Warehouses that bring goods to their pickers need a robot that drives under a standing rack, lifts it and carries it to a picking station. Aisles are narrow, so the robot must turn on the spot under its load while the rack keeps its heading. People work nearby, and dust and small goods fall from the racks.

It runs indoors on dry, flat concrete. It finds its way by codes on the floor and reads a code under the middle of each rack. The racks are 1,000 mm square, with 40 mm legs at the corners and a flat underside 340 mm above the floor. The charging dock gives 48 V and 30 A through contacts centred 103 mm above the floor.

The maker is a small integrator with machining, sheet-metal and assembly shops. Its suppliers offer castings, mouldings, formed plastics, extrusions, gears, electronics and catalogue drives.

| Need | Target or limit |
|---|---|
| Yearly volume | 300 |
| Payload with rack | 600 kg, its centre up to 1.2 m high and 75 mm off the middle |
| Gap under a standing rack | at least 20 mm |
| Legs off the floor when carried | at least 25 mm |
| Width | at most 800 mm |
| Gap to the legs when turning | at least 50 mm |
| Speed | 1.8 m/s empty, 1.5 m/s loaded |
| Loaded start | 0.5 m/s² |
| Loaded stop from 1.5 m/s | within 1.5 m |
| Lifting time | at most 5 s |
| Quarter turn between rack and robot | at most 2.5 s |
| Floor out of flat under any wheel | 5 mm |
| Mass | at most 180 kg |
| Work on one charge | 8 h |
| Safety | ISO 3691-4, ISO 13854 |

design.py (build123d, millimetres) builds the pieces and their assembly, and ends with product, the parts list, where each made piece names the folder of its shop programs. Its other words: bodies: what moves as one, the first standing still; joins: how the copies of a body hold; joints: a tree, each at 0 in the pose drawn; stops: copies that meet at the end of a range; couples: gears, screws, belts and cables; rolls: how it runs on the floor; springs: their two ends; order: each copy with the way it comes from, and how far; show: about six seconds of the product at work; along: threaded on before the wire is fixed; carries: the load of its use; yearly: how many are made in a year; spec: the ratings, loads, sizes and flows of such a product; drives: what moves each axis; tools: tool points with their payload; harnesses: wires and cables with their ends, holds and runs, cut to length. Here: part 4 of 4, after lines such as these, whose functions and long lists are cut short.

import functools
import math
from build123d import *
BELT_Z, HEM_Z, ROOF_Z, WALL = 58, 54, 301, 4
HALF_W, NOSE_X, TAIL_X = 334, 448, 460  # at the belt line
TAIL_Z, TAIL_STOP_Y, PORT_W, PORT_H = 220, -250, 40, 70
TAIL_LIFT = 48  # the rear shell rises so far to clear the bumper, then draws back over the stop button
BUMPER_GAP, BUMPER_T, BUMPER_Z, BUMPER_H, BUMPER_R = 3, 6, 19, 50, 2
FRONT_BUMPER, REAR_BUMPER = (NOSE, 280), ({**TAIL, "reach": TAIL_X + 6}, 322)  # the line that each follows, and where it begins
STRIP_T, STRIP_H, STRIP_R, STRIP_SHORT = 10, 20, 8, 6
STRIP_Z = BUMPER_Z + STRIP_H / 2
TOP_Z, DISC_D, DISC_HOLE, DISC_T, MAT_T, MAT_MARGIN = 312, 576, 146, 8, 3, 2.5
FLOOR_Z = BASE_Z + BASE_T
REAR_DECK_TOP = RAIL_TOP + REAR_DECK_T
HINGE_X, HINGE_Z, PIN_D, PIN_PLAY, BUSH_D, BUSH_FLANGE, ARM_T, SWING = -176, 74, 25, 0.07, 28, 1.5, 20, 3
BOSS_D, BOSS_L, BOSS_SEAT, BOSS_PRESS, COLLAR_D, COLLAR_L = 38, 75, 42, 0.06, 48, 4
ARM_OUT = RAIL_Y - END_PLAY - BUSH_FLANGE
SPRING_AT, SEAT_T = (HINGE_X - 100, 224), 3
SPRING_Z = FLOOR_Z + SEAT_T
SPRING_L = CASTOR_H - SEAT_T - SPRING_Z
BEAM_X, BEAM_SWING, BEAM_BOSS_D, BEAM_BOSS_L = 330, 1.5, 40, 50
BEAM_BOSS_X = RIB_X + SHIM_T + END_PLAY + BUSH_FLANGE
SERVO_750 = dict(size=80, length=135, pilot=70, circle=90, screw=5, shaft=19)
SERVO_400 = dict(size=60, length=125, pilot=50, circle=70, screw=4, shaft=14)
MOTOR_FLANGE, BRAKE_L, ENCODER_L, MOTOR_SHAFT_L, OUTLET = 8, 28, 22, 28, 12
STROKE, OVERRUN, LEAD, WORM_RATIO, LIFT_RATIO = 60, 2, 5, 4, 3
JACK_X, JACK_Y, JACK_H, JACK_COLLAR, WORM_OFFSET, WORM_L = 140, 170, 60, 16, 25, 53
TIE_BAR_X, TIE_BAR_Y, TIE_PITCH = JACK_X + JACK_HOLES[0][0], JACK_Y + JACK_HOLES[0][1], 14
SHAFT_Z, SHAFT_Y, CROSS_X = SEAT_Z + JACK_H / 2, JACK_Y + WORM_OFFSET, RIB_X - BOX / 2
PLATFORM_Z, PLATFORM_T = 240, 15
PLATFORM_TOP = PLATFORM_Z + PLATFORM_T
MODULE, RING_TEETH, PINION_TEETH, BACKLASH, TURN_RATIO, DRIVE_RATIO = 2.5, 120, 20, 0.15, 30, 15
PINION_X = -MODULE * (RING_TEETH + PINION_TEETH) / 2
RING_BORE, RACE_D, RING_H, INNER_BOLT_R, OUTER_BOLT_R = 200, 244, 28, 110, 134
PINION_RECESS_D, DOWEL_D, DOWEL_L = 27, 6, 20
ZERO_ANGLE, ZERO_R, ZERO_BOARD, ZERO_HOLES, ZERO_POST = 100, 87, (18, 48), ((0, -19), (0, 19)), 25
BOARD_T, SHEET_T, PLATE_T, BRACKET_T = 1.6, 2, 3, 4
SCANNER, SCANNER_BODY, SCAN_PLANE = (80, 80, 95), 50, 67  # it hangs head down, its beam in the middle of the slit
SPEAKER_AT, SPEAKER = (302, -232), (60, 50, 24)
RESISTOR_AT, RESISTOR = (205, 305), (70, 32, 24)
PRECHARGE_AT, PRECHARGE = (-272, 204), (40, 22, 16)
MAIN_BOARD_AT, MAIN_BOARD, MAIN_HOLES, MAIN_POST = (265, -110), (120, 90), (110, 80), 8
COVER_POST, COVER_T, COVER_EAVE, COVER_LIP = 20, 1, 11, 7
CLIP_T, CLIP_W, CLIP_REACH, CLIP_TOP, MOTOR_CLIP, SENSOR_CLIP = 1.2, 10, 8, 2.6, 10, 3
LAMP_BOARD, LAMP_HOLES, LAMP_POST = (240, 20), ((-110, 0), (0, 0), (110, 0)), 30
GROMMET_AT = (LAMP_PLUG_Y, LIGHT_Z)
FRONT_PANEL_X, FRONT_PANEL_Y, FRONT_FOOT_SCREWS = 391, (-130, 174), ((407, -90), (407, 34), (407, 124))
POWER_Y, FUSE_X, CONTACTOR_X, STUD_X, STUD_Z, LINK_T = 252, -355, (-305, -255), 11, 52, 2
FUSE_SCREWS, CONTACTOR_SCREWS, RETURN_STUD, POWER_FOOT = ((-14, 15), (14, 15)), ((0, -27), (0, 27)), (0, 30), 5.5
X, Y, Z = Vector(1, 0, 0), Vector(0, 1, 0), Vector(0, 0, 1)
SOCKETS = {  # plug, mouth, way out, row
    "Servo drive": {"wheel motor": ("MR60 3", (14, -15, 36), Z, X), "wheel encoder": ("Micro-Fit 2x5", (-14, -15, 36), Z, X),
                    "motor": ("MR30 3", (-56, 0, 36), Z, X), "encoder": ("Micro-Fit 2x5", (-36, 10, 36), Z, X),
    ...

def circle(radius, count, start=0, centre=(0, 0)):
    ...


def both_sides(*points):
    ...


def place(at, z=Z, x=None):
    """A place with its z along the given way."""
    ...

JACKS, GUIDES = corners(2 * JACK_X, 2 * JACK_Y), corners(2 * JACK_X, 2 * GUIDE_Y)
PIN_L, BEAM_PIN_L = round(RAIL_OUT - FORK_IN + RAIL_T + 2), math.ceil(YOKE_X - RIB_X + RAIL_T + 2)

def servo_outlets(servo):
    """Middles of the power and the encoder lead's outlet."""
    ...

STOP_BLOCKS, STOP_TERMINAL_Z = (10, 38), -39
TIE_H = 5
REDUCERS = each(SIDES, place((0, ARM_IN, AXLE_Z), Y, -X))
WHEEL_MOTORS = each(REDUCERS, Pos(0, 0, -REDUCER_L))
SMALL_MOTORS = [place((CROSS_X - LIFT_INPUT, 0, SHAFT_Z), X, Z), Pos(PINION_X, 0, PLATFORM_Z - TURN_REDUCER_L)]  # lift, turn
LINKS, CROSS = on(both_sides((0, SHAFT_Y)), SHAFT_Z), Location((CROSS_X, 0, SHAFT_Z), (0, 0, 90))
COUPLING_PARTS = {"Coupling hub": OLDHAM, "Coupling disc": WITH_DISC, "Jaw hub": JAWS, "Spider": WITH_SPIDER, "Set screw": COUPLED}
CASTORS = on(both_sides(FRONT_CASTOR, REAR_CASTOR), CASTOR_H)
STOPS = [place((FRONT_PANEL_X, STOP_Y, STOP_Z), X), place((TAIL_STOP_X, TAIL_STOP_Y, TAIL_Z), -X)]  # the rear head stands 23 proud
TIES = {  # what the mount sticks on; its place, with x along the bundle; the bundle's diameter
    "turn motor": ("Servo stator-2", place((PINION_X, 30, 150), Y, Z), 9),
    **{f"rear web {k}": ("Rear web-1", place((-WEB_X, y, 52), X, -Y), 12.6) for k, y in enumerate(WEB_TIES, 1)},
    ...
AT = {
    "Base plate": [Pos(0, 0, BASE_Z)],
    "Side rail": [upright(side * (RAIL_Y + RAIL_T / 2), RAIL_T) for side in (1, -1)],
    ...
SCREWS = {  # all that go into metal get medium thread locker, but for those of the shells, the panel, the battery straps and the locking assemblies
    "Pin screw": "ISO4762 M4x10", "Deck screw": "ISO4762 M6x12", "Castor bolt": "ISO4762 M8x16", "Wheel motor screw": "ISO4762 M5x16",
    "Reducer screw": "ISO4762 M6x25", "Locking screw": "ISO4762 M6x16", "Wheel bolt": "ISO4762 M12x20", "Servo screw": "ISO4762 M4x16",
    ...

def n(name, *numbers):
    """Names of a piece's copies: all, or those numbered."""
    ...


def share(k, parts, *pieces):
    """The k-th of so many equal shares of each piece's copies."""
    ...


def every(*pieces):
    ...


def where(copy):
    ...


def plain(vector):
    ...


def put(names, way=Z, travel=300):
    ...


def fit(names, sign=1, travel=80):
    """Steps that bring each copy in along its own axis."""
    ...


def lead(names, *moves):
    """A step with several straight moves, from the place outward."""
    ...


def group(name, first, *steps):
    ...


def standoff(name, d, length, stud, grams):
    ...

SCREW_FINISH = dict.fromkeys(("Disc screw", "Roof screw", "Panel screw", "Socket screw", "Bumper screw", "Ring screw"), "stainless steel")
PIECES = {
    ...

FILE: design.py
    **standoff("Rear shell post", 4, ROOF_Z - WALL - REAR_DECK_TOP, 6, 64), **standoff("Board post", 3, MAIN_POST, 6, 2),
    **standoff("Lamp post", 3, LAMP_POST, 6, 6), **standoff("Zero post", 3, ZERO_POST, 6, 5), **standoff("Cover post", 3, COVER_POST, 6, 4),
    **dict.fromkeys(("Plate nut", "Tray nut", "Clip nut"), {"bought": "CLINCH M4"}), **dict.fromkeys(("Post nut", "Panel nut"), {"bought": "CLINCH M3"}),
    "Magnet": {"bought": "MAGNET 8x15"}, "Stud nut": {"bought": "ISO4032 M5"}, "Lock nut": {"bought": "ISO4032 M12"}, "Ring dowel": {"bought": f"ISO2338 {DOWEL_D}x{DOWEL_L}"},
    "Wheel washer": {"bought": "ISO7089 M12", "finish": "blackened steel"}, "Clip washer": {"bought": "ISO7089 M4"},
    **{name: {"bought": size, "finish": SCREW_FINISH.get(name, "blackened steel")} for name, size in SCREWS.items()},
}

WHEEL_PARTS = ("Wheel shaft", "Taper cone", "Hub", "Locking assembly", "Locking screw", "Rim", "Tread", "Wheel washer", "Wheel bolt")
SERVO_PARTS = ("Servo stator", "Servo brake", "Servo encoder")
CLIP_PARTS = ("Motor clip", "Sensor clip", "Clip washer", "Clip screw")
HANDS = ((1, "left", 1), (2, "right", -1))


def couplings(owner, *pieces):
    """The hubs, discs, spiders or set screws of one group or body."""
    return [copy for name in pieces or COUPLING_PARTS for copy, hub in zip(n(name), COUPLING_PARTS[name]) if owner in hub[:2]]


BODIES = {
    "frame": ["Base plate-1"],
    **{f"{hand} wheel": share(k, 2, *WHEEL_PARTS) for k, hand, side in HANDS},
    **{f"{hand} rotor": share(k, 2, "Wheel rotor", "Wheel sun") for k, hand, side in HANDS},
    **{f"{hand} rocker": n(f"{hand.capitalize()} arm") + share(2 + k, 4, "Spring seat", "Buffer", "Castor plate", "Castor bolt") + share(k, 3, "Hinge bush")
       + share(k, 2, "Castor pad", "Hinge boss", "Wheel reducer", "Taper cup", "Lip seal", "Reducer screw", "Wheel stator", "Wheel brake", "Wheel encoder", "Wheel motor screw")
       for k, hand, side in HANDS},
    "front rocker": every("Beam", "Beam pad", "Beam boss") + share(3, 3, "Hinge bush") + share(1, 2, "Castor plate", "Castor bolt"),
    **{f"castor {k}": n("Castor fork", k) for k in range(1, 5)},
    **{f"castor wheels {k}": n("Castor wheels", k) for k in range(1, 5)},
    "platform": every("Platform", "Jack screw", "Jack flange", "Flange screw", "Lock nut", "Ring dowel", "Guide post", "Stop washer", "Stop screw", "Post screw", "Inner ring", "Ring screw", "Turn reducer",
                      "Turn screw", "Pinion guard", "Guard screw", "Camera well", "Well glass", "Well screw", "Limit flag", "Zero post", "Zero board")
                + n("Board screw", 8, 9) + n("Tie mount", 1) + share(1, 2, *CLIP_PARTS) + share(2, 2, *SERVO_PARTS, "Servo screw"),
    **{f"jack nut {k}": n("Jack nut", k) for k in range(1, 5)},
    "left shaft": ["Link shaft-1", "Mitre shaft-1"] + n("Jack worm", 1, 3) + n("Key", 1, 2) + couplings("left shaft"),
    "right shaft": ["Link shaft-2", "Mitre shaft-4"] + n("Jack worm", 2, 4) + n("Key", 3, 4) + couplings("right shaft"),
    "cross shaft": ["Cross shaft-1", "Lift hub-1"] + n("Mitre shaft", 2, 3) + n("Key", 5, 6, 7) + couplings("cross shaft"),
    "lift rotor": ["Servo rotor-1", "Lift input-1"],
    "disc": every("Gear ring", "Adapter", "Adapter screw", "Disc", "Mat", "Magnet", "Disc washer", "Disc screw"),
    "pinion": every("Turn shaft", "Pinion", "Pinion washer", "Pinion screw"),
    "turn rotor": ["Servo rotor-2", "Turn sun-1"],
    "front stop": ["Stop head-1"], "rear stop": ["Stop head-2"],
}


def hinge(name, base, at, axis, **more):
    return {"name": name, "type": "hinge", "on": base, "moves": name, "at": plain(at), "axis": plain(axis), **more}


JOINTS = [
    *[hinge(f"{hand} rocker", "frame", (HINGE_X, side * (ARM_OUT - BOSS_L / 2), HINGE_Z), Y, range=[-SWING, SWING]) for k, hand, side in HANDS],  # the floor moves them: 9 mm up or down at the wheel
    hinge("front rocker", "frame", (BEAM_BOSS_X + BEAM_BOSS_L / 2, 0, HINGE_Z), X, range=[-BEAM_SWING, BEAM_SWING]),  # and this one: 6 mm at each castor
    *[hinge(f"{hand} wheel", f"{hand} rocker", REDUCERS[k - 1].position, Y) for k, hand, side in HANDS],
    {"name": "lift", "type": "slide", "on": "frame", "moves": "platform", "at": [0, 0, PLATFORM_Z], "axis": [0, 0, 1], "range": [0, STROKE]},  # jack collars and stop washers lie 2 mm beyond
    hinge("disc", "platform", (0, 0, PLATFORM_TOP + RING_H / 2), Z),
    *[hinge(f"{hand} rotor", f"{hand} rocker", WHEEL_MOTORS[k - 1].position, Y) for k, hand, side in HANDS],
    *[hinge(f"castor {k}", base, CASTORS[k - 1].position, Z) for k, base in enumerate(("front rocker", "front rocker", "left rocker", "right rocker"), 1)],
    *[hinge(f"castor wheels {k}", f"castor {k}", AT["Castor wheels"][k - 1].position, Y) for k in range(1, 5)],
    *[hinge(f"jack nut {k}", "frame", (*JACKS[k - 1], SHAFT_Z), Z) for k in range(1, 5)],
    *[hinge(f"{hand} shaft", "frame", (JACK_X, side * SHAFT_Y, SHAFT_Z), X) for k, hand, side in HANDS],
    hinge("cross shaft", "frame", CROSS.position, Y),
    hinge("lift rotor", "frame", SMALL_MOTORS[0].position, X),
    hinge("pinion", "platform", (PINION_X, 0, PLATFORM_Z), Z),
    hinge("turn rotor", "platform", SMALL_MOTORS[1].position, Z),
    *[{"name": name, "type": "slide", "on": "frame", "moves": name, "at": plain(at.position), "axis": plain(-at.z_axis.direction), "range": [0, 5],
       "holds_by": [f"Stop body-{k}", f"Stop head-{k}"]} for k, (name, at) in enumerate(zip(("front stop", "rear stop"), STOPS), 1)],
]


def geared(follows, drive, ratio, *between):
    return {"follows": follows, "drive": drive, "ratio": ratio, "between": list(between), "unit": True}


# The cross shaft drives the right shaft as it does the left, and each side shaft drives its rear jack too; each joint has one couple here
COUPLES = [
    *[geared(f"{hand} rotor", f"{hand} wheel", DRIVE_RATIO, f"Wheel sun-{k}", f"Wheel shaft-{k}") for k, hand, side in HANDS],
    *[geared(f"jack nut {k}", "lift", -360 / LEAD, f"Jack nut-{k}", f"Jack screw-{k}") for k in range(1, 5)],
    *[geared(f"{hand} shaft", f"jack nut {k}", side * WORM_RATIO, f"Jack worm-{k}", f"Jack nut-{k}") for k, hand, side in HANDS],
    geared("cross shaft", "left shaft", -1, "Mitre shaft-2", "Mitre shaft-1"),
    geared("lift rotor", "cross shaft", LIFT_RATIO, "Lift input-1", "Lift hub-1"),
    {"follows": "pinion", "drive": "disc", "ratio": -RING_TEETH / PINION_TEETH, "between": ["Pinion-1", "Gear ring-1"]},
    geared("turn rotor", "pinion", TURN_RATIO, "Turn sun-1", "Turn shaft-1"),
]

JOINS = [
    # MIG fillet welds
    *[[c, "Base plate-1", "weld"] for c in every("Side rail", "Front web", "Rear web", "Hinge lug", "Strut", "Deck rib", "Yoke", "Shell lug") + n("Lug")[:8] + n("Spring seat", 1, 2)],
    *[[c, rail, "weld"] for c in every("Front web", "Rear web", "Front deck", "Deck rib") for rail in n("Side rail")],
    *[[c, "Front deck-1", "weld"] for c in every("Deck rib", "Gearbox pad")],
    ["Yoke-1", "Deck rib-1", "weld"], *[[c, "Beam-1", "weld"] for c in every("Beam pad", "Beam boss")],
    *[[c, "Front web-1", "weld"] for c in n("Strut", 1, 2)],
    *[[c, "Rear web-1", "weld"] for c in n("Strut", 3, 4) + n("Hinge lug")],
    *[[c, f"Side rail-{1 + k % 2}", "weld"] for k, c in enumerate(n("Lug")[8:])],
    *[[c, f"Castor pad-{k}", "weld"] for k, hand, side in HANDS for c in (f"{hand.capitalize()} arm-1", f"Spring seat-{2 + k}")],
    *[[c, f"Hinge boss-{k}", "press"] for k, hand, side in HANDS for c in share(k, 3, "Hinge bush") + n(f"{hand.capitalize()} arm")],
    *[[c, "Beam boss-1", "press"] for c in share(3, 3, "Hinge bush")],
    *[[c, "Inner ring-1", "press"] for c in n("Ring dowel")],
    *[[c, f"Drive plate-{k}", "press"] for k in (1, 2) for c in share(k, 2, "Plate nut")],
    *[[c, "Tray-1", "press"] for c in every("Tray nut", "Post nut")], *[[c, "Service panel-1", "press"] for c in n("Panel nut")],
    *[[f"Locking assembly-{k}", f"{part}-{k}", "press"] for k in (1, 2) for part in ("Wheel shaft", "Hub")],  # no press fit: its screws draw two cones tight
    *[[c, "Front bracket-1", "snap"] for c in n("Grommet")],
    *[[f"Tread-{k}", f"Rim-{k}", "overmould"] for k in (1, 2)],
    ["Well glass-1", "Camera well-1", "glue"], ["Mat-1", "Disc-1", "glue"], ["Magnet-1", "Disc-1", "glue"],
    *[[c, "Front shell-1", "glue"] for c in every("Slit liner", "Light guide")],  # MS polymer, which also fills the gap over the guide
    ["Front contact edge-1", "Front rail-1", "glue"], ["Rear contact edge-1", "Rear rail-1", "glue"],
    *[[mount, base, "glue"] for mount, (base, _, _) in zip(n("Tie mount"), TIES.values())],  # by their adhesive backs
]


def mounts(*bases, travel=15):
    return fit([mount for mount, (base, _, _) in zip(n("Tie mount"), TIES.values()) if base.rpartition("-")[0] in bases], travel=travel)


def stop_button(k, way):
    return [put(share(k, 2, "Stop body", "Stop head"), way, 40), put(f"Stop nut-{k}", -way, 30), put(f"Stop contacts-{k}", -way, 30)]


def drive_unit(k, hand, side):
    out = Y * side
    return [lead(share(k, 2, "Wheel stator", "Wheel rotor", "Wheel brake", "Wheel encoder"), out * -32, Z * -150),
            *[lead(share(2 * k - upper, 4, "Wheel motor screw"), out * -25, Z * (200 if upper else -150)) for upper in (1, 0)],
            group(f"{hand} drive plate", f"Drive plate-{k}", *fit(share(k, 2, "Plate nut"), travel=10), put(f"Servo drive-{k}", -out, 40), *fit(share(k, 2, "Drive screw"))),
            put(f"@{hand} drive plate", out, 100), *fit(share(k, 2, "Plate screw")),
            put(f"Hub-{k}", out, 80), put(f"Locking assembly-{k}", out, 60), *fit(share(k, 2, "Locking screw")),
            group(f"{hand} tyre", f"Rim-{k}", {"put": [f"Tread-{k}"], "in_place": "poured"}),
            put(f"@{hand} tyre", out, 80), *fit(share(k, 2, "Wheel washer")), *fit(share(k, 2, "Wheel bolt"))]


def rocker(k, hand, side):
    return [group(f"{hand} rocker", f"{hand.capitalize()} arm-1", put(f"Castor pad-{k}"), put(f"Spring seat-{2 + k}", -Z, 30), put(f"Hinge boss-{k}", Y * -side, 40),
                  *fit(share(k, 3, "Hinge bush"), travel=20), *fit(n("Buffer", 2 + k))),
            lead([f"@{hand} rocker"], X * -22, Z * 300), put(f"Hinge shim-{k}", -X, 40)]


def coupled(name, first, *steps):
    """A unit of the lift gets its coupling halves on the bench."""
    slid_on = [put(copy, where(copy).x_axis.direction, 30) for copy in couplings(name, "Coupling hub", "Coupling disc", "Jaw hub", "Spider")]
    return group(name, first, *steps, *slid_on, *fit(couplings(name, "Set screw")))


def jack_pair(k, hand, side):
    """Both jacks of a side are pushed onto their link shaft, and lowered as one."""
    link = coupled(f"{hand} link", f"Link shaft-{k}", put(n("Key", 2 * k - 1, 2 * k), Z, 20))
    link["steps"] += [put(f"@jack {k}", X, 30), put(f"@jack {k + 2}", -X, 30)]
    return [*[coupled(f"jack {j}", share(j, 4, "Jack case", "Jack worm", "Jack nut", "Jack screw")) for j in (k, k + 2)], link, put(f"@{hand} link")]


def clips(k):
    return [step for name in CLIP_PARTS for step in fit(share(k, 2, name), travel=20)]


def guide(k):
    return [group(f"guide {k}", f"Guide post-{k}", put(f"Stop washer-{k}", -Z, 30), *fit(n("Stop screw", k)), put(f"Guide bush-{k}", Z, 150)), put(f"@guide {k}")]


ORDER = [
    {"put": ["Base plate-1"]}, put(every("Front web", "Rear web")), put(n("Hinge lug")), put(n("Strut")), put(n("Side rail")), put("Deck rib-1"), put("Yoke-1"), put("Front deck-1"),
    put(every("Gearbox pad", "Lug", "Shell lug") + n("Spring seat", 1, 2)),
    *fit(n("Buffer", 1, 2), travel=10), *mounts("Base plate", travel=95), *mounts("Front web", "Rear web", "Side rail"), put("Brake resistor-1"), *fit(n("Box screw", 9, 10)),
    put("Tail bracket-1"), *fit(n("Foot screw", 4, 5)), put(every("Charging port", "Charging contact"), -X, 60), *fit(n("Port screw")),
    *[step for hand in HANDS for step in rocker(*hand)], *fit(n("Hinge pin"), -1, PIN_L + 5),
    group("front rocker", "Beam-1", put("Beam boss-1", X, 60), put(n("Beam pad"), -Z, 30), *fit(share(3, 3, "Hinge bush"), travel=20)),
    put("@front rocker"), put("Hinge shim-3"), *fit(n("Beam pin"), -1, BEAM_PIN_L + 5), *fit(n("Pin screw")),
    *[put(f"Spring-{k}", Y * -side, 60) for k, hand, side in HANDS], put("Rear deck-1"), *fit(n("Deck screw")),  # the springs go in squeezed
    *[put(share(k, 4, "Castor plate", "Castor fork", "Castor wheels"), -Z, 130) for k in range(1, 5)], *fit(n("Castor bolt")),
    group("limit switches", "Limit plate-1", *fit(n("Limit switch")), *fit(n("Switch nut"))), put("@limit switches"),
    lead(n("Limit screw"), X * 40, Z * 200),
    *[lead(share(k, 2, "Wheel reducer", "Wheel shaft", "Wheel sun", "Taper cup", "Taper cone", "Lip seal"), Y * -side * 160, Z * -150) for k, hand, side in HANDS], *fit(n("Reducer screw")),
    *[step for hand in HANDS for step in drive_unit(*hand)],
    group("cameras", "Camera bridge-1", put("Camera-1"), *fit(n("Camera screw", 1, 2)), put("Camera-2", -Z, 160), *fit(n("Camera screw", 3, 4))),
    put("@cameras"), *fit(n("Bridge screw")),
    group("cross shaft", "Cross shaft-1", put(n("Key", 5, 6, 7), Z, 20)),
    *[step for hand in HANDS for step in jack_pair(*hand)],
    *[step for k, hand, side in HANDS for step in (coupled(f"{hand} mitre", share(k, 2, "Mitre box", "Mitre shaft")), put(f"@{hand} mitre"))],
    coupled("lift drive", every("Lift reducer", "Lift hub", "Lift input"), put(share(1, 2, *SERVO_PARTS, "Servo rotor"), -X, 60), *fit(share(1, 2, "Servo screw")), put("@cross shaft", Y)),
    put("@lift drive"), group("clip bar", "Tie bar-1", *fit(n("Clip nut"), travel=10)),
    lead(["@clip bar"], Y * -20, Z * 200), lead(["Tie bar-2"], Y * 20, Z * 200), *fit(n("Jack bolt")), *fit(n("Gearbox screw")), put(n("Jack flange"), Z, 50),
    *[step for k in range(1, 5) for step in guide(k)], *fit(n("Bush screw")),
    group("front bracket", "Front bracket-1", *fit(n("Grommet"), travel=15), put("Obstacle sensor-1", X, 40), *fit(n("Sensor screw")), *stop_button(1, X), *fit(n("Lamp post")),
          put("Lamp board-1", X, 40), *fit(n("Board screw", 5, 6, 7)), *mounts("Front bracket")),
    put("@front bracket"), *fit(n("Foot screw")[:3]), *fit(n("Tray post")),
    group("scanner", "Scanner plate-1", put("Scanner-1", X, 40), *fit(n("Scanner screw", 1, 2))), put("@scanner"), *fit(n("Scanner screw", 3, 4)),
    group("tray", "Tray-1", *fit(every("Tray nut", "Post nut"), travel=10)), put("@tray"), *fit(n("Tray screw")),
    put(every("Computer", "Aerial")), put(every("Safety controller", "Speaker")), *fit(n("Box screw")[:6]),
    *fit(n("Board post")), put("Main board-1"), *fit(n("Cover post")), *fit(n("Front shell post")),
    group("service panel", "Service panel-1", *fit(n("Panel nut"), travel=10), *fit(every("Power button", "Reset button")), *fit(n("Button nut", 1, 2)),
          *fit(every("USB socket", "Network socket"), -1), *fit(n("Socket screw"))),
    put("@service panel"), *fit(n("Box screw", 7, 8)),
    put("Tail bracket-2"), *fit(n("Foot screw", 6, 7)), *fit(n("Release button")), *fit(n("Button nut", 3), travel=20), *stop_button(2, -X),
    put(every("Fuse block", "Contactor", "Converter", "Precharge resistor")), *fit(every("Power screw", "Converter screw")), put(n("Bus link")), *fit(n("Stud nut", 2, 3, 4)),
    put(n("Battery strap", 2, 4)), *fit(n("Strap screw", 1, 2)), put("Battery-1", -X, 250), put(n("Battery strap", 1, 3)), *fit(n("Strap screw", 3, 4)), *fit(n("Rear shell post")),
    *mounts("Drive plate", travel=80), *mounts("Tray", "Computer", "Converter", "Servo encoder"),
    group("slewing ring", every("Inner ring", "Gear ring"), put(n("Ring dowel"), -Z, 30)),
    group("platform", "Platform-1", put(every("Camera well", "Limit flag"), -Z, 60), *fit(n("Well screw")), put("Well glass-1"),
          put(every("Turn reducer", "Turn shaft", "Turn sun"), -Z, 80), *fit(n("Turn screw")),
          put(share(2, 2, *SERVO_PARTS, "Servo rotor"), -Z, 60), *fit(share(2, 2, "Servo screw")),
          put("@slewing ring"), *fit(n("Ring screw")), put("Pinion-1"), put("Pinion washer-1"), *fit(n("Pinion screw")),
          put("Pinion guard-1"), *fit(n("Guard screw")), *fit(n("Zero post")), put("Zero board-1"), *fit(n("Board screw", 8, 9)), *mounts("Servo stator"), *clips(1)),
    put("@platform"), *fit(n("Flange screw")), *fit(n("Lock nut")), *clips(2), *fit(n("Post screw")), *fit(n("Stud nut", 1, 5, 6, 7)),
    put("Board cover-1"), *fit(n("Board screw")[:4]),
    put("Adapter-1"), *fit(n("Adapter screw")),
    group("disc", "Disc-1", put("Magnet-1"), put("Mat-1")), put("@disc"), put(n("Disc washer")), *fit(n("Disc screw")),
    put("Front rail-1", X), put("Rear rail-1", -X), *fit(every("Bumper screw", "Bumper side screw")), put("Front contact edge-1", X), put("Rear contact edge-1", -X),
    # the shells come last, and lift off over disc and bumpers once the roof, hem and panel screws are out
    group("rear shell", "Rear shell-1", *fit(n("Skirt")), *fit(n("Trim screw")[10:])), lead(["@rear shell"], Z * TAIL_LIFT, X * -40, Z * 280),
    group("front shell", "Front shell-1", put("Left arch-1", Y, 40), put("Right arch-1", -Y, 40), *fit(n("Trim screw")[:10]),
          put(every("Slit liner", "Light guide"), X, 60)),
    lead(["@front shell"], X * 2, Z * 320), *fit(every("Roof screw", "Panel screw", "Hem screw")),
]


# ======== Wiring
def end(copy, by, at, out, row=None, **more):
    """An end, from the coordinates of its piece."""
    spot = where(copy) * place(at, out, row)
    return {"on": copy, "by": by, "at": plain(spot.position), "out": plain(spot.z_axis.direction), **({"row": plain(spot.x_axis.direction)} if row else {}), **more}


def plug(copy, socket, **more):
    return end(copy, *SOCKETS[copy.rpartition("-")[0]][socket], **more)


def header(reference, board="Main board-1"):
    return {"board": board, "ref": reference}


def breakout(at, along):
    return {"at": plain(at), "along": plain(Vector(along).normalized())}


def tie(name):
    _, at, bundle = TIES[name]
    return {"tie": f"Tie mount-{list(TIES).index(name) + 1}", **breakout((at * Pos(0, 0, TIE_H + bundle / 2)).position, at.x_axis.direction)}


def on_bar(k, bridge, bundle):
    at = where(f"Tie bar-{k}").position
    return {"tie": f"Tie bar-{k}", **breakout(at + (bridge * TIE_PITCH, 0, SHEET_T + bundle / 2), (0, at.Y, 0))}


def in_clip(copy, d, way):
    return {"by": copy, **breakout((where(copy) * Pos(-d / 2 - CLIP_REACH, 0, d / 2 + CLIP_T)).position, way)}


def run(cover, *via):
    return {"via": list(via), **({"cover": cover} if cover else {})}


def wires(start, stop, size, amps, *nets, first=(1, 1)):
    """Each net as "name colour", pin after pin."""
    return [[net.split()[0], f"{start}.{first[0] + k}", f"{stop}.{first[1] + k}", f"{size} {net.split()[1]}", amps] for k, net in enumerate(nets)]


def cable(kind, d, start, stop, *cores):
    """Each core as "name colour amps"; a ready-made cable has none."""
    table = [[net, str(k), str(k), colour, float(amps)] for k, (net, colour, amps) in enumerate((core.split() for core in cores), 1)]
    return [{"kind": kind, "d": d, "from": start, "to": stop, **({"cores": table} if cores else {"amps": 0.5})}]


def harness(name, after, ends, runs, wires=(), cables=(), **holds):
    holds.update({stop: tie(stop) for way in runs for stop in way["via"] if isinstance(stop, str) and stop in TIES})
    return {"name": name, "after": after, "ends": ends, "holds": holds, "runs": runs, "wires": list(wires), "cables": list(cables)}


def motor_harness(name, after, motor, k, servo, drive, socket, outs, runs, **holds):
    power, signal = (Vector(at) + out * OUTLET / 2 for at, out in zip(servo_outlets(servo), outs))
    size, amps = ("2.5 mm2", 19) if servo is SERVO_750 else ("AWG16", 11)
    return harness(name, after, {"stator": end(f"{motor} stator-{k}", "lead", power, outs[0]), "encoder": end(f"{motor} encoder-{k}", "lead", signal, outs[1]),
                                 "power": plug(drive, f"{socket}motor"), "signal": plug(drive, f"{socket}encoder", keyed="coding pin")}, runs,
                   wires("power", "stator", f"{size} silicone", amps, "U red", "V white", "W black"),
                   cable("10x0.14 screened robot cable", 5.9, "signal", "encoder", "+5V red 0.2", "GND black 0.2", "A+ green 0.02", "A- yellow 0.02", "B+ grey 0.02", "B- pink 0.02",
                         "Z+ blue 0.02", "Z- violet 0.02", "BRAKE+ brown 0.4", "BRAKE- white 0.4"), **holds)


def stop_ends(k):
    return {name: end(f"Stop contacts-{k}", "ferrule", (0, side * STOP_BLOCKS[1] / 2, STOP_TERMINAL_Z), Y * side, X, pitch=STOP_BLOCKS[0]) for name, side in (("upper", 1), ("lower", -1))}


def edge_lead(copy, bumper):
    return end(copy, "lead", (bumper[1] + STRIP_SHORT, HALF_W + BUMPER_GAP + BUMPER_T + 7, STRIP_Z), -X)


def safety_cable(hand, start, stop):
    """Brake supply, both STO channels, the demands for a quick stop and for released wheel brakes; the wheel's encoder tracks come back."""
    tracks = [f"{hand}_{net} 0.02" for net in ("A+ green", "A- yellow", "B+ grey", "B- pink")]
    return cable("10x0.14 screened cable", 5.9, start, stop, "BRAKE_SAFE red 0.8", "GND black 0.8", "STO1 brown 0.02", "STO2 white 0.02", "RUN blue 0.01", "FREE violet 0.01", *tracks)


LEFT_DRIVE, RIGHT_DRIVE, PC, GUARD, FITTED, LIFTED = "Servo drive-1", "Servo drive-2", "Computer-1", "Safety controller-1", n("Tie mount")[-1], "Post screw-1"
CAN = ("CANH yellow 0.05", "CANL green 0.05")
EDGE, EDGE_PLUG = ("EDGE1 brown", "EDGE2 blue"), {"by": "JST SM 2", "at": [-342, -302, FLOOR_Z + 7], "row": [0, 1, 0]}

# Supply rails
#   48 V, 40 A fuse: battery - fuse - two contactors in series - left drive - right drive (Battery, Drive supply, Supply link).
#       Both wheels at rated power take 37 A; the lift runs only at rest. Contactor 1 closes first and charges the drives
#       through 22 ohm across contactor 2 (Precharge: 2.4 A), which follows 0.5 s later. Both mirror contacts are checked before each start.
#   48 V, 30 A: charging port - battery (Charge); the contacts are dead until the dock closes the pilot loop (Charge pilot)
#   48 V, 5 A fuse in the battery: converter (Converter)
#   24 V, 4.4 A of 6.2: converter - main board (Right trunk), and from there
#       F1, 3 A, carries 2.2: computer, safety controller with scanner and contactor coils, lamps, obstacle sensor and speaker
#       F2, 2.5 A, carries 1.6: the four brakes, through the safety controller's two relay contacts (Safety supply, Left safety, Right safety)
#       F3, 1.5 A, carries 0.6: the drives' logic, encoders and switches (Drive bus, Bus link)
#   5 V from the computer: cameras; 5 V from the drives: encoders; 3.3 V on the main board: its controller
# Left drive: motor, encoder and brake of the left wheel and of the turntable (Left wheel, Turn motor), and the zero board (Disc zero)
# Right drive: motor, encoder and brake of the right wheel and of the lift (Right wheel, Lift motor), and both limit switches (Lower limit, Upper limit)
# Safety controller: stop buttons, contact edges and brake release (Front safety, Front edge, Right safety, Rear edge), and the scanner (Scanner fields).
#   On a trip it drops RUN, and the drives brake into the battery or, if that is full, the resistor (Brake resistor). At standstill, or at once
#   if the wheels' encoders show no slowing, it cuts both STO channels, the brakes' supply and both contactors (Left trunk): IEC 60204-1, stop category 1.
#   It picks the scanner's docking, slow or fast field by the wheels' speed; the computer's request on CAN for the docking field holds below 0.3 m/s only.
#   With the brake release latched it keeps STO and the contactors off and frees the two wheel brakes, so that the robot can be pushed.
#   Loaded, the drives ramp at 0.5 m/s2 and stop at 1.0; backward, the controller allows 0.1 m/s. A touch then stops the robot in 13 mm
#   (3 to switch, 5 to react, 5 to brake), and the rear edge gives 18. The lift runs only at rest under a rack, which keeps hands from the disc's rim.
# Computer: cameras (Rack camera, Floor camera), the scanner's readings (Scanner data), the service sockets, and CAN to the main board (Computer)
# Main board: lamps, obstacle sensor, speaker, and the power and reset buttons (Buttons). There is no fan.
HARNESSES = [
    harness("Battery", LIFTED, {"pack": plug("Battery-1", "main"), "fuse": end("Fuse block-1", "ring M5", (-STUD_X, 0, STUD_Z), -X, Z),
                                "return": end("Fuse block-1", "ring M5", (*RETURN_STUD, STUD_Z), -X, Z)},
            [run(None, "pack", 150, [-350, 252, 257], [-400, 252, 228], "fuse"), run(None, "pack", 170, [-345, 278, 257], [-392, 282, 228], "return")],
            wires("pack", "fuse", "10 mm2 silicone", 37, "+48V red") + wires("pack", "return", "10 mm2 silicone", 37, "0V black", first=(2, 1))),
    harness("Drive supply", LIFTED, {"drive": plug(LEFT_DRIVE, "supply"), "contactor": end("Contactor-2", "ring M5", (STUD_X, 0, STUD_Z), X, Z),
                                     "return": end("Fuse block-1", "ring M5", (*RETURN_STUD, STUD_Z + LINK_T / 2), X, Z)},
            [run(None, "drive", 140, "contactor"), run(None, "drive", 255, [-240, 280, 204], "return")],
            wires("drive", "contactor", "AWG8 silicone", 37, "+48V red") + wires("drive", "return", "AWG8 silicone", 37, "0V black", first=(2, 1))),
    harness("Supply link", FITTED, {"left": plug(LEFT_DRIVE, "supply link 1"), "right": plug(RIGHT_DRIVE, "supply link 2")},
            [run("braid", "left", 130, [-72, 226, 106], "rear web 1", 125, "rear web 2", 125, "rear web 3", 125, "rear web 4", 130, [-72, -226, 106], "right")],
            wires("left", "right", "AWG8 silicone", 25, "+48V red", "0V black")),
    harness("Bus link", FITTED, {"left": plug(LEFT_DRIVE, "bus link 2"), "right": plug(RIGHT_DRIVE, "bus link 1")},
            [run(None, "left", 170, [76, 256, 84], "front web 1", 125, "front web 2", 125, "front web 3", 125, "front web 4", 170, [76, -256, 84], "right")],
            cables=cable("4x0.25 screened cable", 5.3, "right", "left", "+24V_LOGIC red 0.3", "GND black 0.3", *CAN)),
    harness("Charge", FITTED, {"port": end("Charging port-1", "lead", (-PORT_W / 2, 15, 26), -X), "pack": plug("Battery-1", "charge")},
            [run(None, "port", 185, [-432, 62, 140], [-434, 82, 215], "pack")], wires("port", "pack", "6 mm2 silicone", 30, "CHARGE red", "0V black")),
    harness("Charge pilot", FITTED, {"port": end("Charging port-1", "lead", (PORT_W / 2, 15, 26), X), "pack": plug("Battery-1", "pilot")},
            [run("sleeve", "port", 185, [-430, -60, 140], [-424, -82, 220], "pack")], wires("port", "pack", "AWG24", 0.1, "PILOT_A white", "PILOT_B brown")),
    harness("Precharge", LIFTED, {"unit": end("Precharge resistor-1", "lead", (PRECHARGE[0] / 2 - 4, 0, PRECHARGE[2]), Z),
                                  "in": end("Contactor-2", "ring M5", (-STUD_X, 0, STUD_Z + LINK_T), -Y, Z), "out": end("Contactor-2", "ring M5", (STUD_X, 0, STUD_Z + LINK_T / 2), -Y, Z)},
            [run(None, "unit", 65, "in"), run(None, "unit", 65, "out")],
            wires("unit", "in", "AWG16 silicone", 2.4, "+48V_K1 red") + wires("unit", "out", "AWG16 silicone", 2.4, "+48V red", first=(2, 1))),
    harness("Brake resistor", FITTED, {"drive": plug(LEFT_DRIVE, "resistor"), "unit": end("Brake resistor-1", "lead", (-RESISTOR[0] / 2, 0, 15), -X)},
            [run("twisted", "drive", 105, [124, 287, 158], "resistor", 90, "unit")], wires("drive", "unit", "AWG16 silicone", 3, "DUMP+ red", "DUMP- black")),
    harness("Converter", FITTED, {"pack": plug("Battery-1", "auxiliary"), "converter": plug("Converter-1", "in")},
            [run("twisted", "pack", 105, [-304, -250, 226], "converter")], wires("pack", "converter", "AWG18", 2.5, "+48V red", "0V black")),
    harness("Right trunk", FITTED, {"supply": header("J1"), "bus": header("J2"), "converter": plug("Converter-1", "out"), "pack": plug("Battery-1", "bus")},
            [run(None, "supply", 65, "tray"), run(None, "bus", 65, "tray"), run("braid", "tray", 180, [190, -280, 214], "right plate 1", 95, "right plate 2", 95, "right plate 3"),
             run("twisted", "right plate 3", 195, [-230, -280, 216], "converter"), run(None, "right plate 3", 235, [-225, -270, 234], "pack")],
            wires("converter", "supply", "AWG18", 4.4, "+24V_IN red", "GND black"),
            cable("4x0.14 screened cable", 4.5, "bus", "pack", *CAN, "ON_A white 0.05", "ON_B brown 0.05")),
    harness("Drive bus", FITTED, {"board": header("J3"), "drive": plug(RIGHT_DRIVE, "bus")}, [run(None, "board", 221, [234, -215, 221], [180, -258, 229], "drive")],
            cables=cable("4x0.25 screened cable", 5.3, "board", "drive", "+24V_LOGIC red 0.6", "GND black 0.6", *CAN)),
    *[motor_harness(f"{hand.capitalize()} wheel", FITTED, "Wheel", k, SERVO_750, f"Servo drive-{k}", "wheel ", (Y, Y),
                    [run("sleeve", "stator", 105, "a", 90, "power"), run(None, "encoder", 140, "b", 90, "signal")], a=on_bar(k, side, 9), b=on_bar(k, -side, 6)) for k, hand, side in HANDS],
    motor_harness("Lift motor", FITTED, "Servo", 1, SERVO_400, RIGHT_DRIVE, "", (-Z, -Z),
                  [run("sleeve", "stator", 190, [100, -44, 148], [66, -90, 182], "a", 95, "power"), run(None, "encoder", 155, [56, -62, 186], "b", 100, "signal")], a=on_bar(2, 4, 7), b=on_bar(2, 3, 6)),
    motor_harness("Turn motor", LIFTED, "Servo", 2, SERVO_400, LEFT_DRIVE, "", (Z, Z),
                  [run(None, "stator", 46, "turn motor"), run(None, "encoder", 90, "turn motor"), run("braid", "turn motor", 120, [-165, 40, 214], "platform", 205, "frame"),
                   run("sleeve", "frame", 80, "power"), run(None, "frame", 83, "signal")],
                  platform=in_clip("Motor clip-1", MOTOR_CLIP, X), frame=in_clip("Motor clip-2", MOTOR_CLIP, Y)),
    *[harness(name, FITTED, {"switch": end(f"Limit switch-{k}", "lead", (0, 0, 0), Z), "drive": plug(RIGHT_DRIVE, f"switch {k}", keyed="coding pin")},
              [run(None, "switch", length, "a", 100, "drive")], cables=cable("3x0.14 cable", 3.5, "drive", "switch", "+24V brown 0.02", "GND blue 0.02", "LIMIT black 0.01"), a=on_bar(2, bridge, 3.5))
      for k, name, length, bridge in ((1, "Lower limit", 120, -3), (2, "Upper limit", 105, -4))],
    harness("Disc zero", LIFTED, {"board": header("J1", "Zero board-1"), "drive": plug(LEFT_DRIVE, "switch 2")},
            [run("sleeve", "board", 95, [-15, 86, 238], [-18, 100, 224], "platform", 145, [52, 106, 212], "frame", 85, "drive")], wires("drive", "board", "AWG26 flex", 0.01, "+24V red", "GND black", "ZERO white"),
            platform=in_clip("Sensor clip-1", SENSOR_CLIP, X), frame=in_clip("Sensor clip-2", SENSOR_CLIP, Y)),
    harness("Computer", FITTED, {"board": header("J4"), "unit": plug(PC, "supply")}, [run(None, "board", 125, "unit")],
            cables=cable("4x0.25 screened cable", 5.3, "board", "unit", "+24V red 1.1", "GND black 1.1", *CAN)),
    harness("Safety supply", FITTED, {"board": header("J5"), "unit": plug(GUARD, "supply")}, [run("braid", "board", 150, "computer", 160, [233, 190, 268], "unit")],
            wires("board", "unit", "AWG22", 0.8, "+24V red", "GND black") + wires("board", "unit", "AWG24", 0.02, "SAFE white", "RESET_A blue", "RESET_B grey", first=(3, 3))
            + wires("board", "unit", "AWG22", 1.6, "+24V_BRAKE orange", "GND black", first=(6, 6))
            + wires("board", "unit", "AWG24", 0.05, "CANH yellow", "CANL green", first=(8, 8))),  # the CAN pair is twisted
    harness("Lamps", FITTED, {"board": header("J6"), "strip": header("J1", "Lamp board-1")},
            [run("sleeve", "board", 135, [372, -103, 195], "lamps", 110, [368, -72, 82], [FRONT_PANEL_X, *GROMMET_AT], "strip")], wires("board", "strip", "AWG24", 0.04, "+24V red", "RED orange", "BLUE blue")),
    harness("Obstacle sensor", FITTED, {"board": header("J7"), "unit": plug("Obstacle sensor-1", "plug")},
            [run("sleeve", "board", 195, [364, -80, 198], [356, -52, 140], [358, -14, 112], "unit")], wires("board", "unit", "AWG24", 0.05, "+24V red", "GND black", "NEAR white")),
    harness("Speaker", FITTED, {"board": header("J8"), "unit": end("Speaker-1", "lead", (SPEAKER[0] / 2, 12, 14), X)},
            [run("twisted", "board", 130, [362, -175, 214], "unit")], wires("board", "unit", "AWG24", 0.13, "+24V red", "VOICE black")),
    *[harness(name, FITTED, {"camera": plug(f"Camera-{k}", "usb"), "unit": plug(PC, f"camera {3 - k}", keyed="either port serves")},
              [run(None, "camera", *way, "unit")], cables=cable("USB cable", 4, "unit", "camera"))
      for k, name, way in ((1, "Rack camera", (75, "rack camera", 135)), (2, "Floor camera", (90, [64, 4, 139], "floor camera", 125)))],
    harness("Scanner data", FITTED, {"scanner": end("Scanner-1", "lead", (50, SCANNER[1] / 2, -14), Y), "unit": plug(PC, "scanner", keyed="blue boot")},
            [run(None, "scanner", 110, [390, 95, 222], "unit")], cables=cable("Cat6 slim patch cable", 3.8, "scanner", "unit")),
    harness("Scanner fields", FITTED, {"scanner": end("Scanner-1", "lead", (64, SCANNER[1] / 2, -36), Y), "unit": plug(GUARD, "scanner", keyed="coding pin")},
            [run(None, "scanner", 225, [400, 150, 200], "unit")],
            cables=cable("8x0.14 cable", 5.4, "unit", "scanner", "+24V brown 0.25", "GND blue 0.25", "OSSD1 black 0.02", "OSSD2 white 0.02", "WARN grey 0.02",
                         "FIELD_DOCK pink 0.02", "FIELD_SLOW green 0.02", "FIELD_FAST yellow 0.02")),
    harness("Front safety", FITTED, {**stop_ends(1), "stop": plug(GUARD, "stop")},
            [run(None, "upper", 70, "fork"), run(None, "lower", 85, [362, 148, 76], [376, 130, 86], "front stop", 110, "fork"), run("sleeve", "fork", 90, [360, 228, 210], "stop")],
            wires("stop", "upper", "AWG24", 0.02, "TEST1 yellow", "TEST2 orange") + wires("stop", "lower", "AWG24", 0.02, "STOP1 white", "STOP2 grey", first=(3, 1)),
            fork=breakout((366, 205, 170), (0, 1, 2))),
    harness("Front edge", "Front contact edge-1", {"strip": edge_lead("Front contact edge-1", FRONT_BUMPER), "unit": plug(GUARD, "edge")},
            [run("sleeve", "strip", 115, [269, 338, 36], [267, 305, 42], "front edge", 215, [300, 292, 165], [360, 272, 200], "unit")], wires("unit", "strip", "AWG24", 0.01, *EDGE)),

    harness("Left trunk", FITTED, {"unit": plug(GUARD, "contactors", keyed="coding pin"), **{f"coil {k}": end(f"Contactor-{k}", "lead", (*circle(20, 1, 45)[0], 28), X + Y) for k in (1, 2)}},
            [run("braid", "unit", 135, "left plate 1", 95, "left plate 2", 95, "left plate 3", 115, "coils"),
             run("sleeve", "coils", 110, [-255, 282, 177], "coil 1"), run("sleeve", "coils", 65, "coil 2")],
            [wire for k in (1, 2) for wire in wires("unit", f"coil {k}", "AWG24", 0.15, f"K{k} red", "GND black", f"TEST{k} yellow", f"MIRROR{k} white", first=(4 * k - 3, 1))],
            coils=breakout((-190, 292, 185), (-4, 0, -1))),
    harness("Left safety", FITTED, {"unit": plug(GUARD, "left drive", keyed="coding pin"), "drive": plug(LEFT_DRIVE, "safety 1", keyed="coding pin")},
            [run(None, "unit", 135, "drive")], cables=safety_cable("LEFT", "unit", "drive")),
    harness("Right safety", FITTED, {"unit": plug(GUARD, "right side"), "drive": plug(RIGHT_DRIVE, "safety 2", keyed="coding pin"), **stop_ends(2),
                                     "release": end("Release button-1", "solder", (0, 0, -16), -Z, X, pitch=5), "edge": {**EDGE_PLUG, "out": [-1, 0, 0], "mates": "Rear edge.plug"}},
            [run("braid", "unit", 150, [164, 252, 190], "left rail", 140, [176, 250, 52], "base 1", 125, "base 2", 125, "base 3", 125, "base 4", 140, [176, -250, 52], "right rail"),
             run(None, "right rail", 120, "drive"),
             run("braid", "right rail", 210, [152, -268, 200], [135, -285, 252], "upper plate 1", 185, "upper plate 2", 225, [-200, -303, 210], "converter side", 55, "fork"),
             run(None, "fork", 90, [-372, -262, 176], "lower"), run(None, "fork", 145, [-350, -282, 215], [-362, -262, 260], "upper"),
             run("twisted", "fork", 95, [-368, -262, 162], "release"), run("sleeve", "fork", 210, [-385, -314, 158], [-412, -310, 70], "rear edge 2", 32, "edge")],
            wires("unit", "upper", "AWG24", 0.02, "TEST1 yellow", "TEST2 orange", first=(11, 1)) + wires("unit", "lower", "AWG24", 0.02, "STOP1 white", "STOP2 grey", first=(13, 1))
            + wires("unit", "edge", "AWG24", 0.01, *EDGE, first=(15, 1)) + wires("unit", "release", "AWG24", 0.02, "RELEASE_A green", "RELEASE_B violet", first=(17, 1)),
            safety_cable("RIGHT", "unit", "drive"), fork=breakout((-330, -300, 168), -X)),
    # the rear edge's lead passes under the right skirt; a break in it opens the 8k2 loop and stops the robot
    harness("Rear edge", "Rear contact edge-1", {"strip": edge_lead("Rear contact edge-1", REAR_BUMPER), "plug": {**EDGE_PLUG, "out": [1, 0, 0], "mates": "Right safety.edge"}},
            [run("sleeve", "strip", 145, [-308, -356, 27], [-280, -352, 17], [-264, -330, 19], [-268, -312, 36], "rear edge 1", 33, "plug")], wires("plug", "strip", "AWG24", 0.01, *EDGE)),
    harness("Buttons", FITTED, {"board": header("J9"), **{name: end(f"{name.capitalize()} button-1", "solder", (0, 0, -16), -Z, Y, pitch=5) for name in ("power", "reset")}},
            [run("sleeve", "board", 44, "fork"), run("twisted", "fork", 95, [314, 12, 232], "power"), run("twisted", "fork", 105, [312, 20, 226], [332, 20, 246], "reset")],
            wires("board", "power", "AWG24", 0.05, "ON_A white", "ON_B brown") + wires("board", "reset", "AWG24", 0.02, "RESET_A blue", "RESET_B grey", first=(3, 1)),
            fork=breakout((299, -20, 212), Y)),
    harness("Service USB", FITTED, {"panel": end("USB socket-1", "lead", (0, 0, -22), -Z), "unit": plug(PC, "usb")},
            [run(None, "panel", 155, [300, -36, 232], [264, -10, 226], "unit")], cables=cable("USB cable", 4, "unit", "panel")),
    harness("Service network", FITTED, {"panel": end("Network socket-1", "lead", (0, 0, -24), -Z), "unit": plug(PC, "network", keyed="grey boot")},
            [run(None, "panel", 115, [322, -18, 240], [296, -2, 230], "unit")], cables=cable("Cat6 slim patch cable", 3.8, "unit", "panel")),
]

product = {
    "name": "Warehouse lifting mobile robot",
    "yearly": 300,
    "pieces": PIECES, "bodies": BODIES, "joints": JOINTS, "couples": COUPLES, "joins": JOINS, "order": ORDER, "harnesses": HARNESSES,
    "stops": [{"joint": f"{hand} rocker", "at": at, "between": pair} for k, hand, side in HANDS
              for at, pair in ((SWING, [f"Buffer-{2 + k}", "Rear deck-1"]), (-SWING, [f"{hand.capitalize()} arm-1", f"Buffer-{k}"]))]
             + [{"joint": "front rocker", "at": at, "between": ["Beam-1", "Yoke-1"]} for at in (-BEAM_SWING, BEAM_SWING)],
    "springs": [{"copy": f"Spring-{k}", "from": ["frame", [*at, SPRING_Z]], "to": [f"{hand} rocker", [*at, SPRING_Z + SPRING_L]]} for (k, hand, side), at in zip(HANDS, both_sides(SPRING_AT))],
    "rolls": {"along": [1, 0, 0], "wheels": [[f"{hand} wheel", f"Tread-{k}"] for k, hand, side in HANDS] + [[f"castor wheels {k}", f"Castor wheels-{k}"] for k in range(1, 5)]},
    "drives": [
        # 2.4 N m x 15 x 0.94; 3000 rpm gives 2 m/s
        *[{"joint": f"{hand} wheel", "by": [f"Wheel stator-{k}", f"Wheel rotor-{k}"], "rated": 33.8, "peak": 67, "speed": 1200, "brake": True} for k, hand, side in HANDS],
        # 1.27 N m x 12 x 0.63 on a 5 mm lead; the jacks limit the peak
        {"joint": "lift", "by": ["Servo stator-1", "Servo rotor-1"], "rated": 12000, "peak": 20000, "speed": 20, "brake": True},
        # 1.27 N m x 180 x 0.85; the reducer limits the peak
        {"joint": "disc", "by": ["Servo stator-2", "Servo rotor-2"], "rated": 190, "peak": 360, "speed": 90, "brake": True},
    ],
    "tools": [{"on": "Disc-1", "at": [0, 0, TOP_Z], "payload_kg": 600}],
    "carries": [{"on": ["Disc-1"], "newtons": 5900}],
    "spec": {"size": [950, 702, TOP_Z], "grams": 144000, "volts": 48, "run_hours": 8,
             "work": [{"drive": "lift", "by": "motor", "out": "lift", "travel": STROKE, "newtons": 6200, "rated": 12000}]},
    "show": [{"light": True, "seconds": 0.3}, {"move": {"roll": 500}, "seconds": 1.2}, {"move": {"lift": STROKE}, "seconds": 3}, {"move": {"disc": 180}, "seconds": 2},
             {"move": {"roll": 0}, "seconds": 1.2}],
}
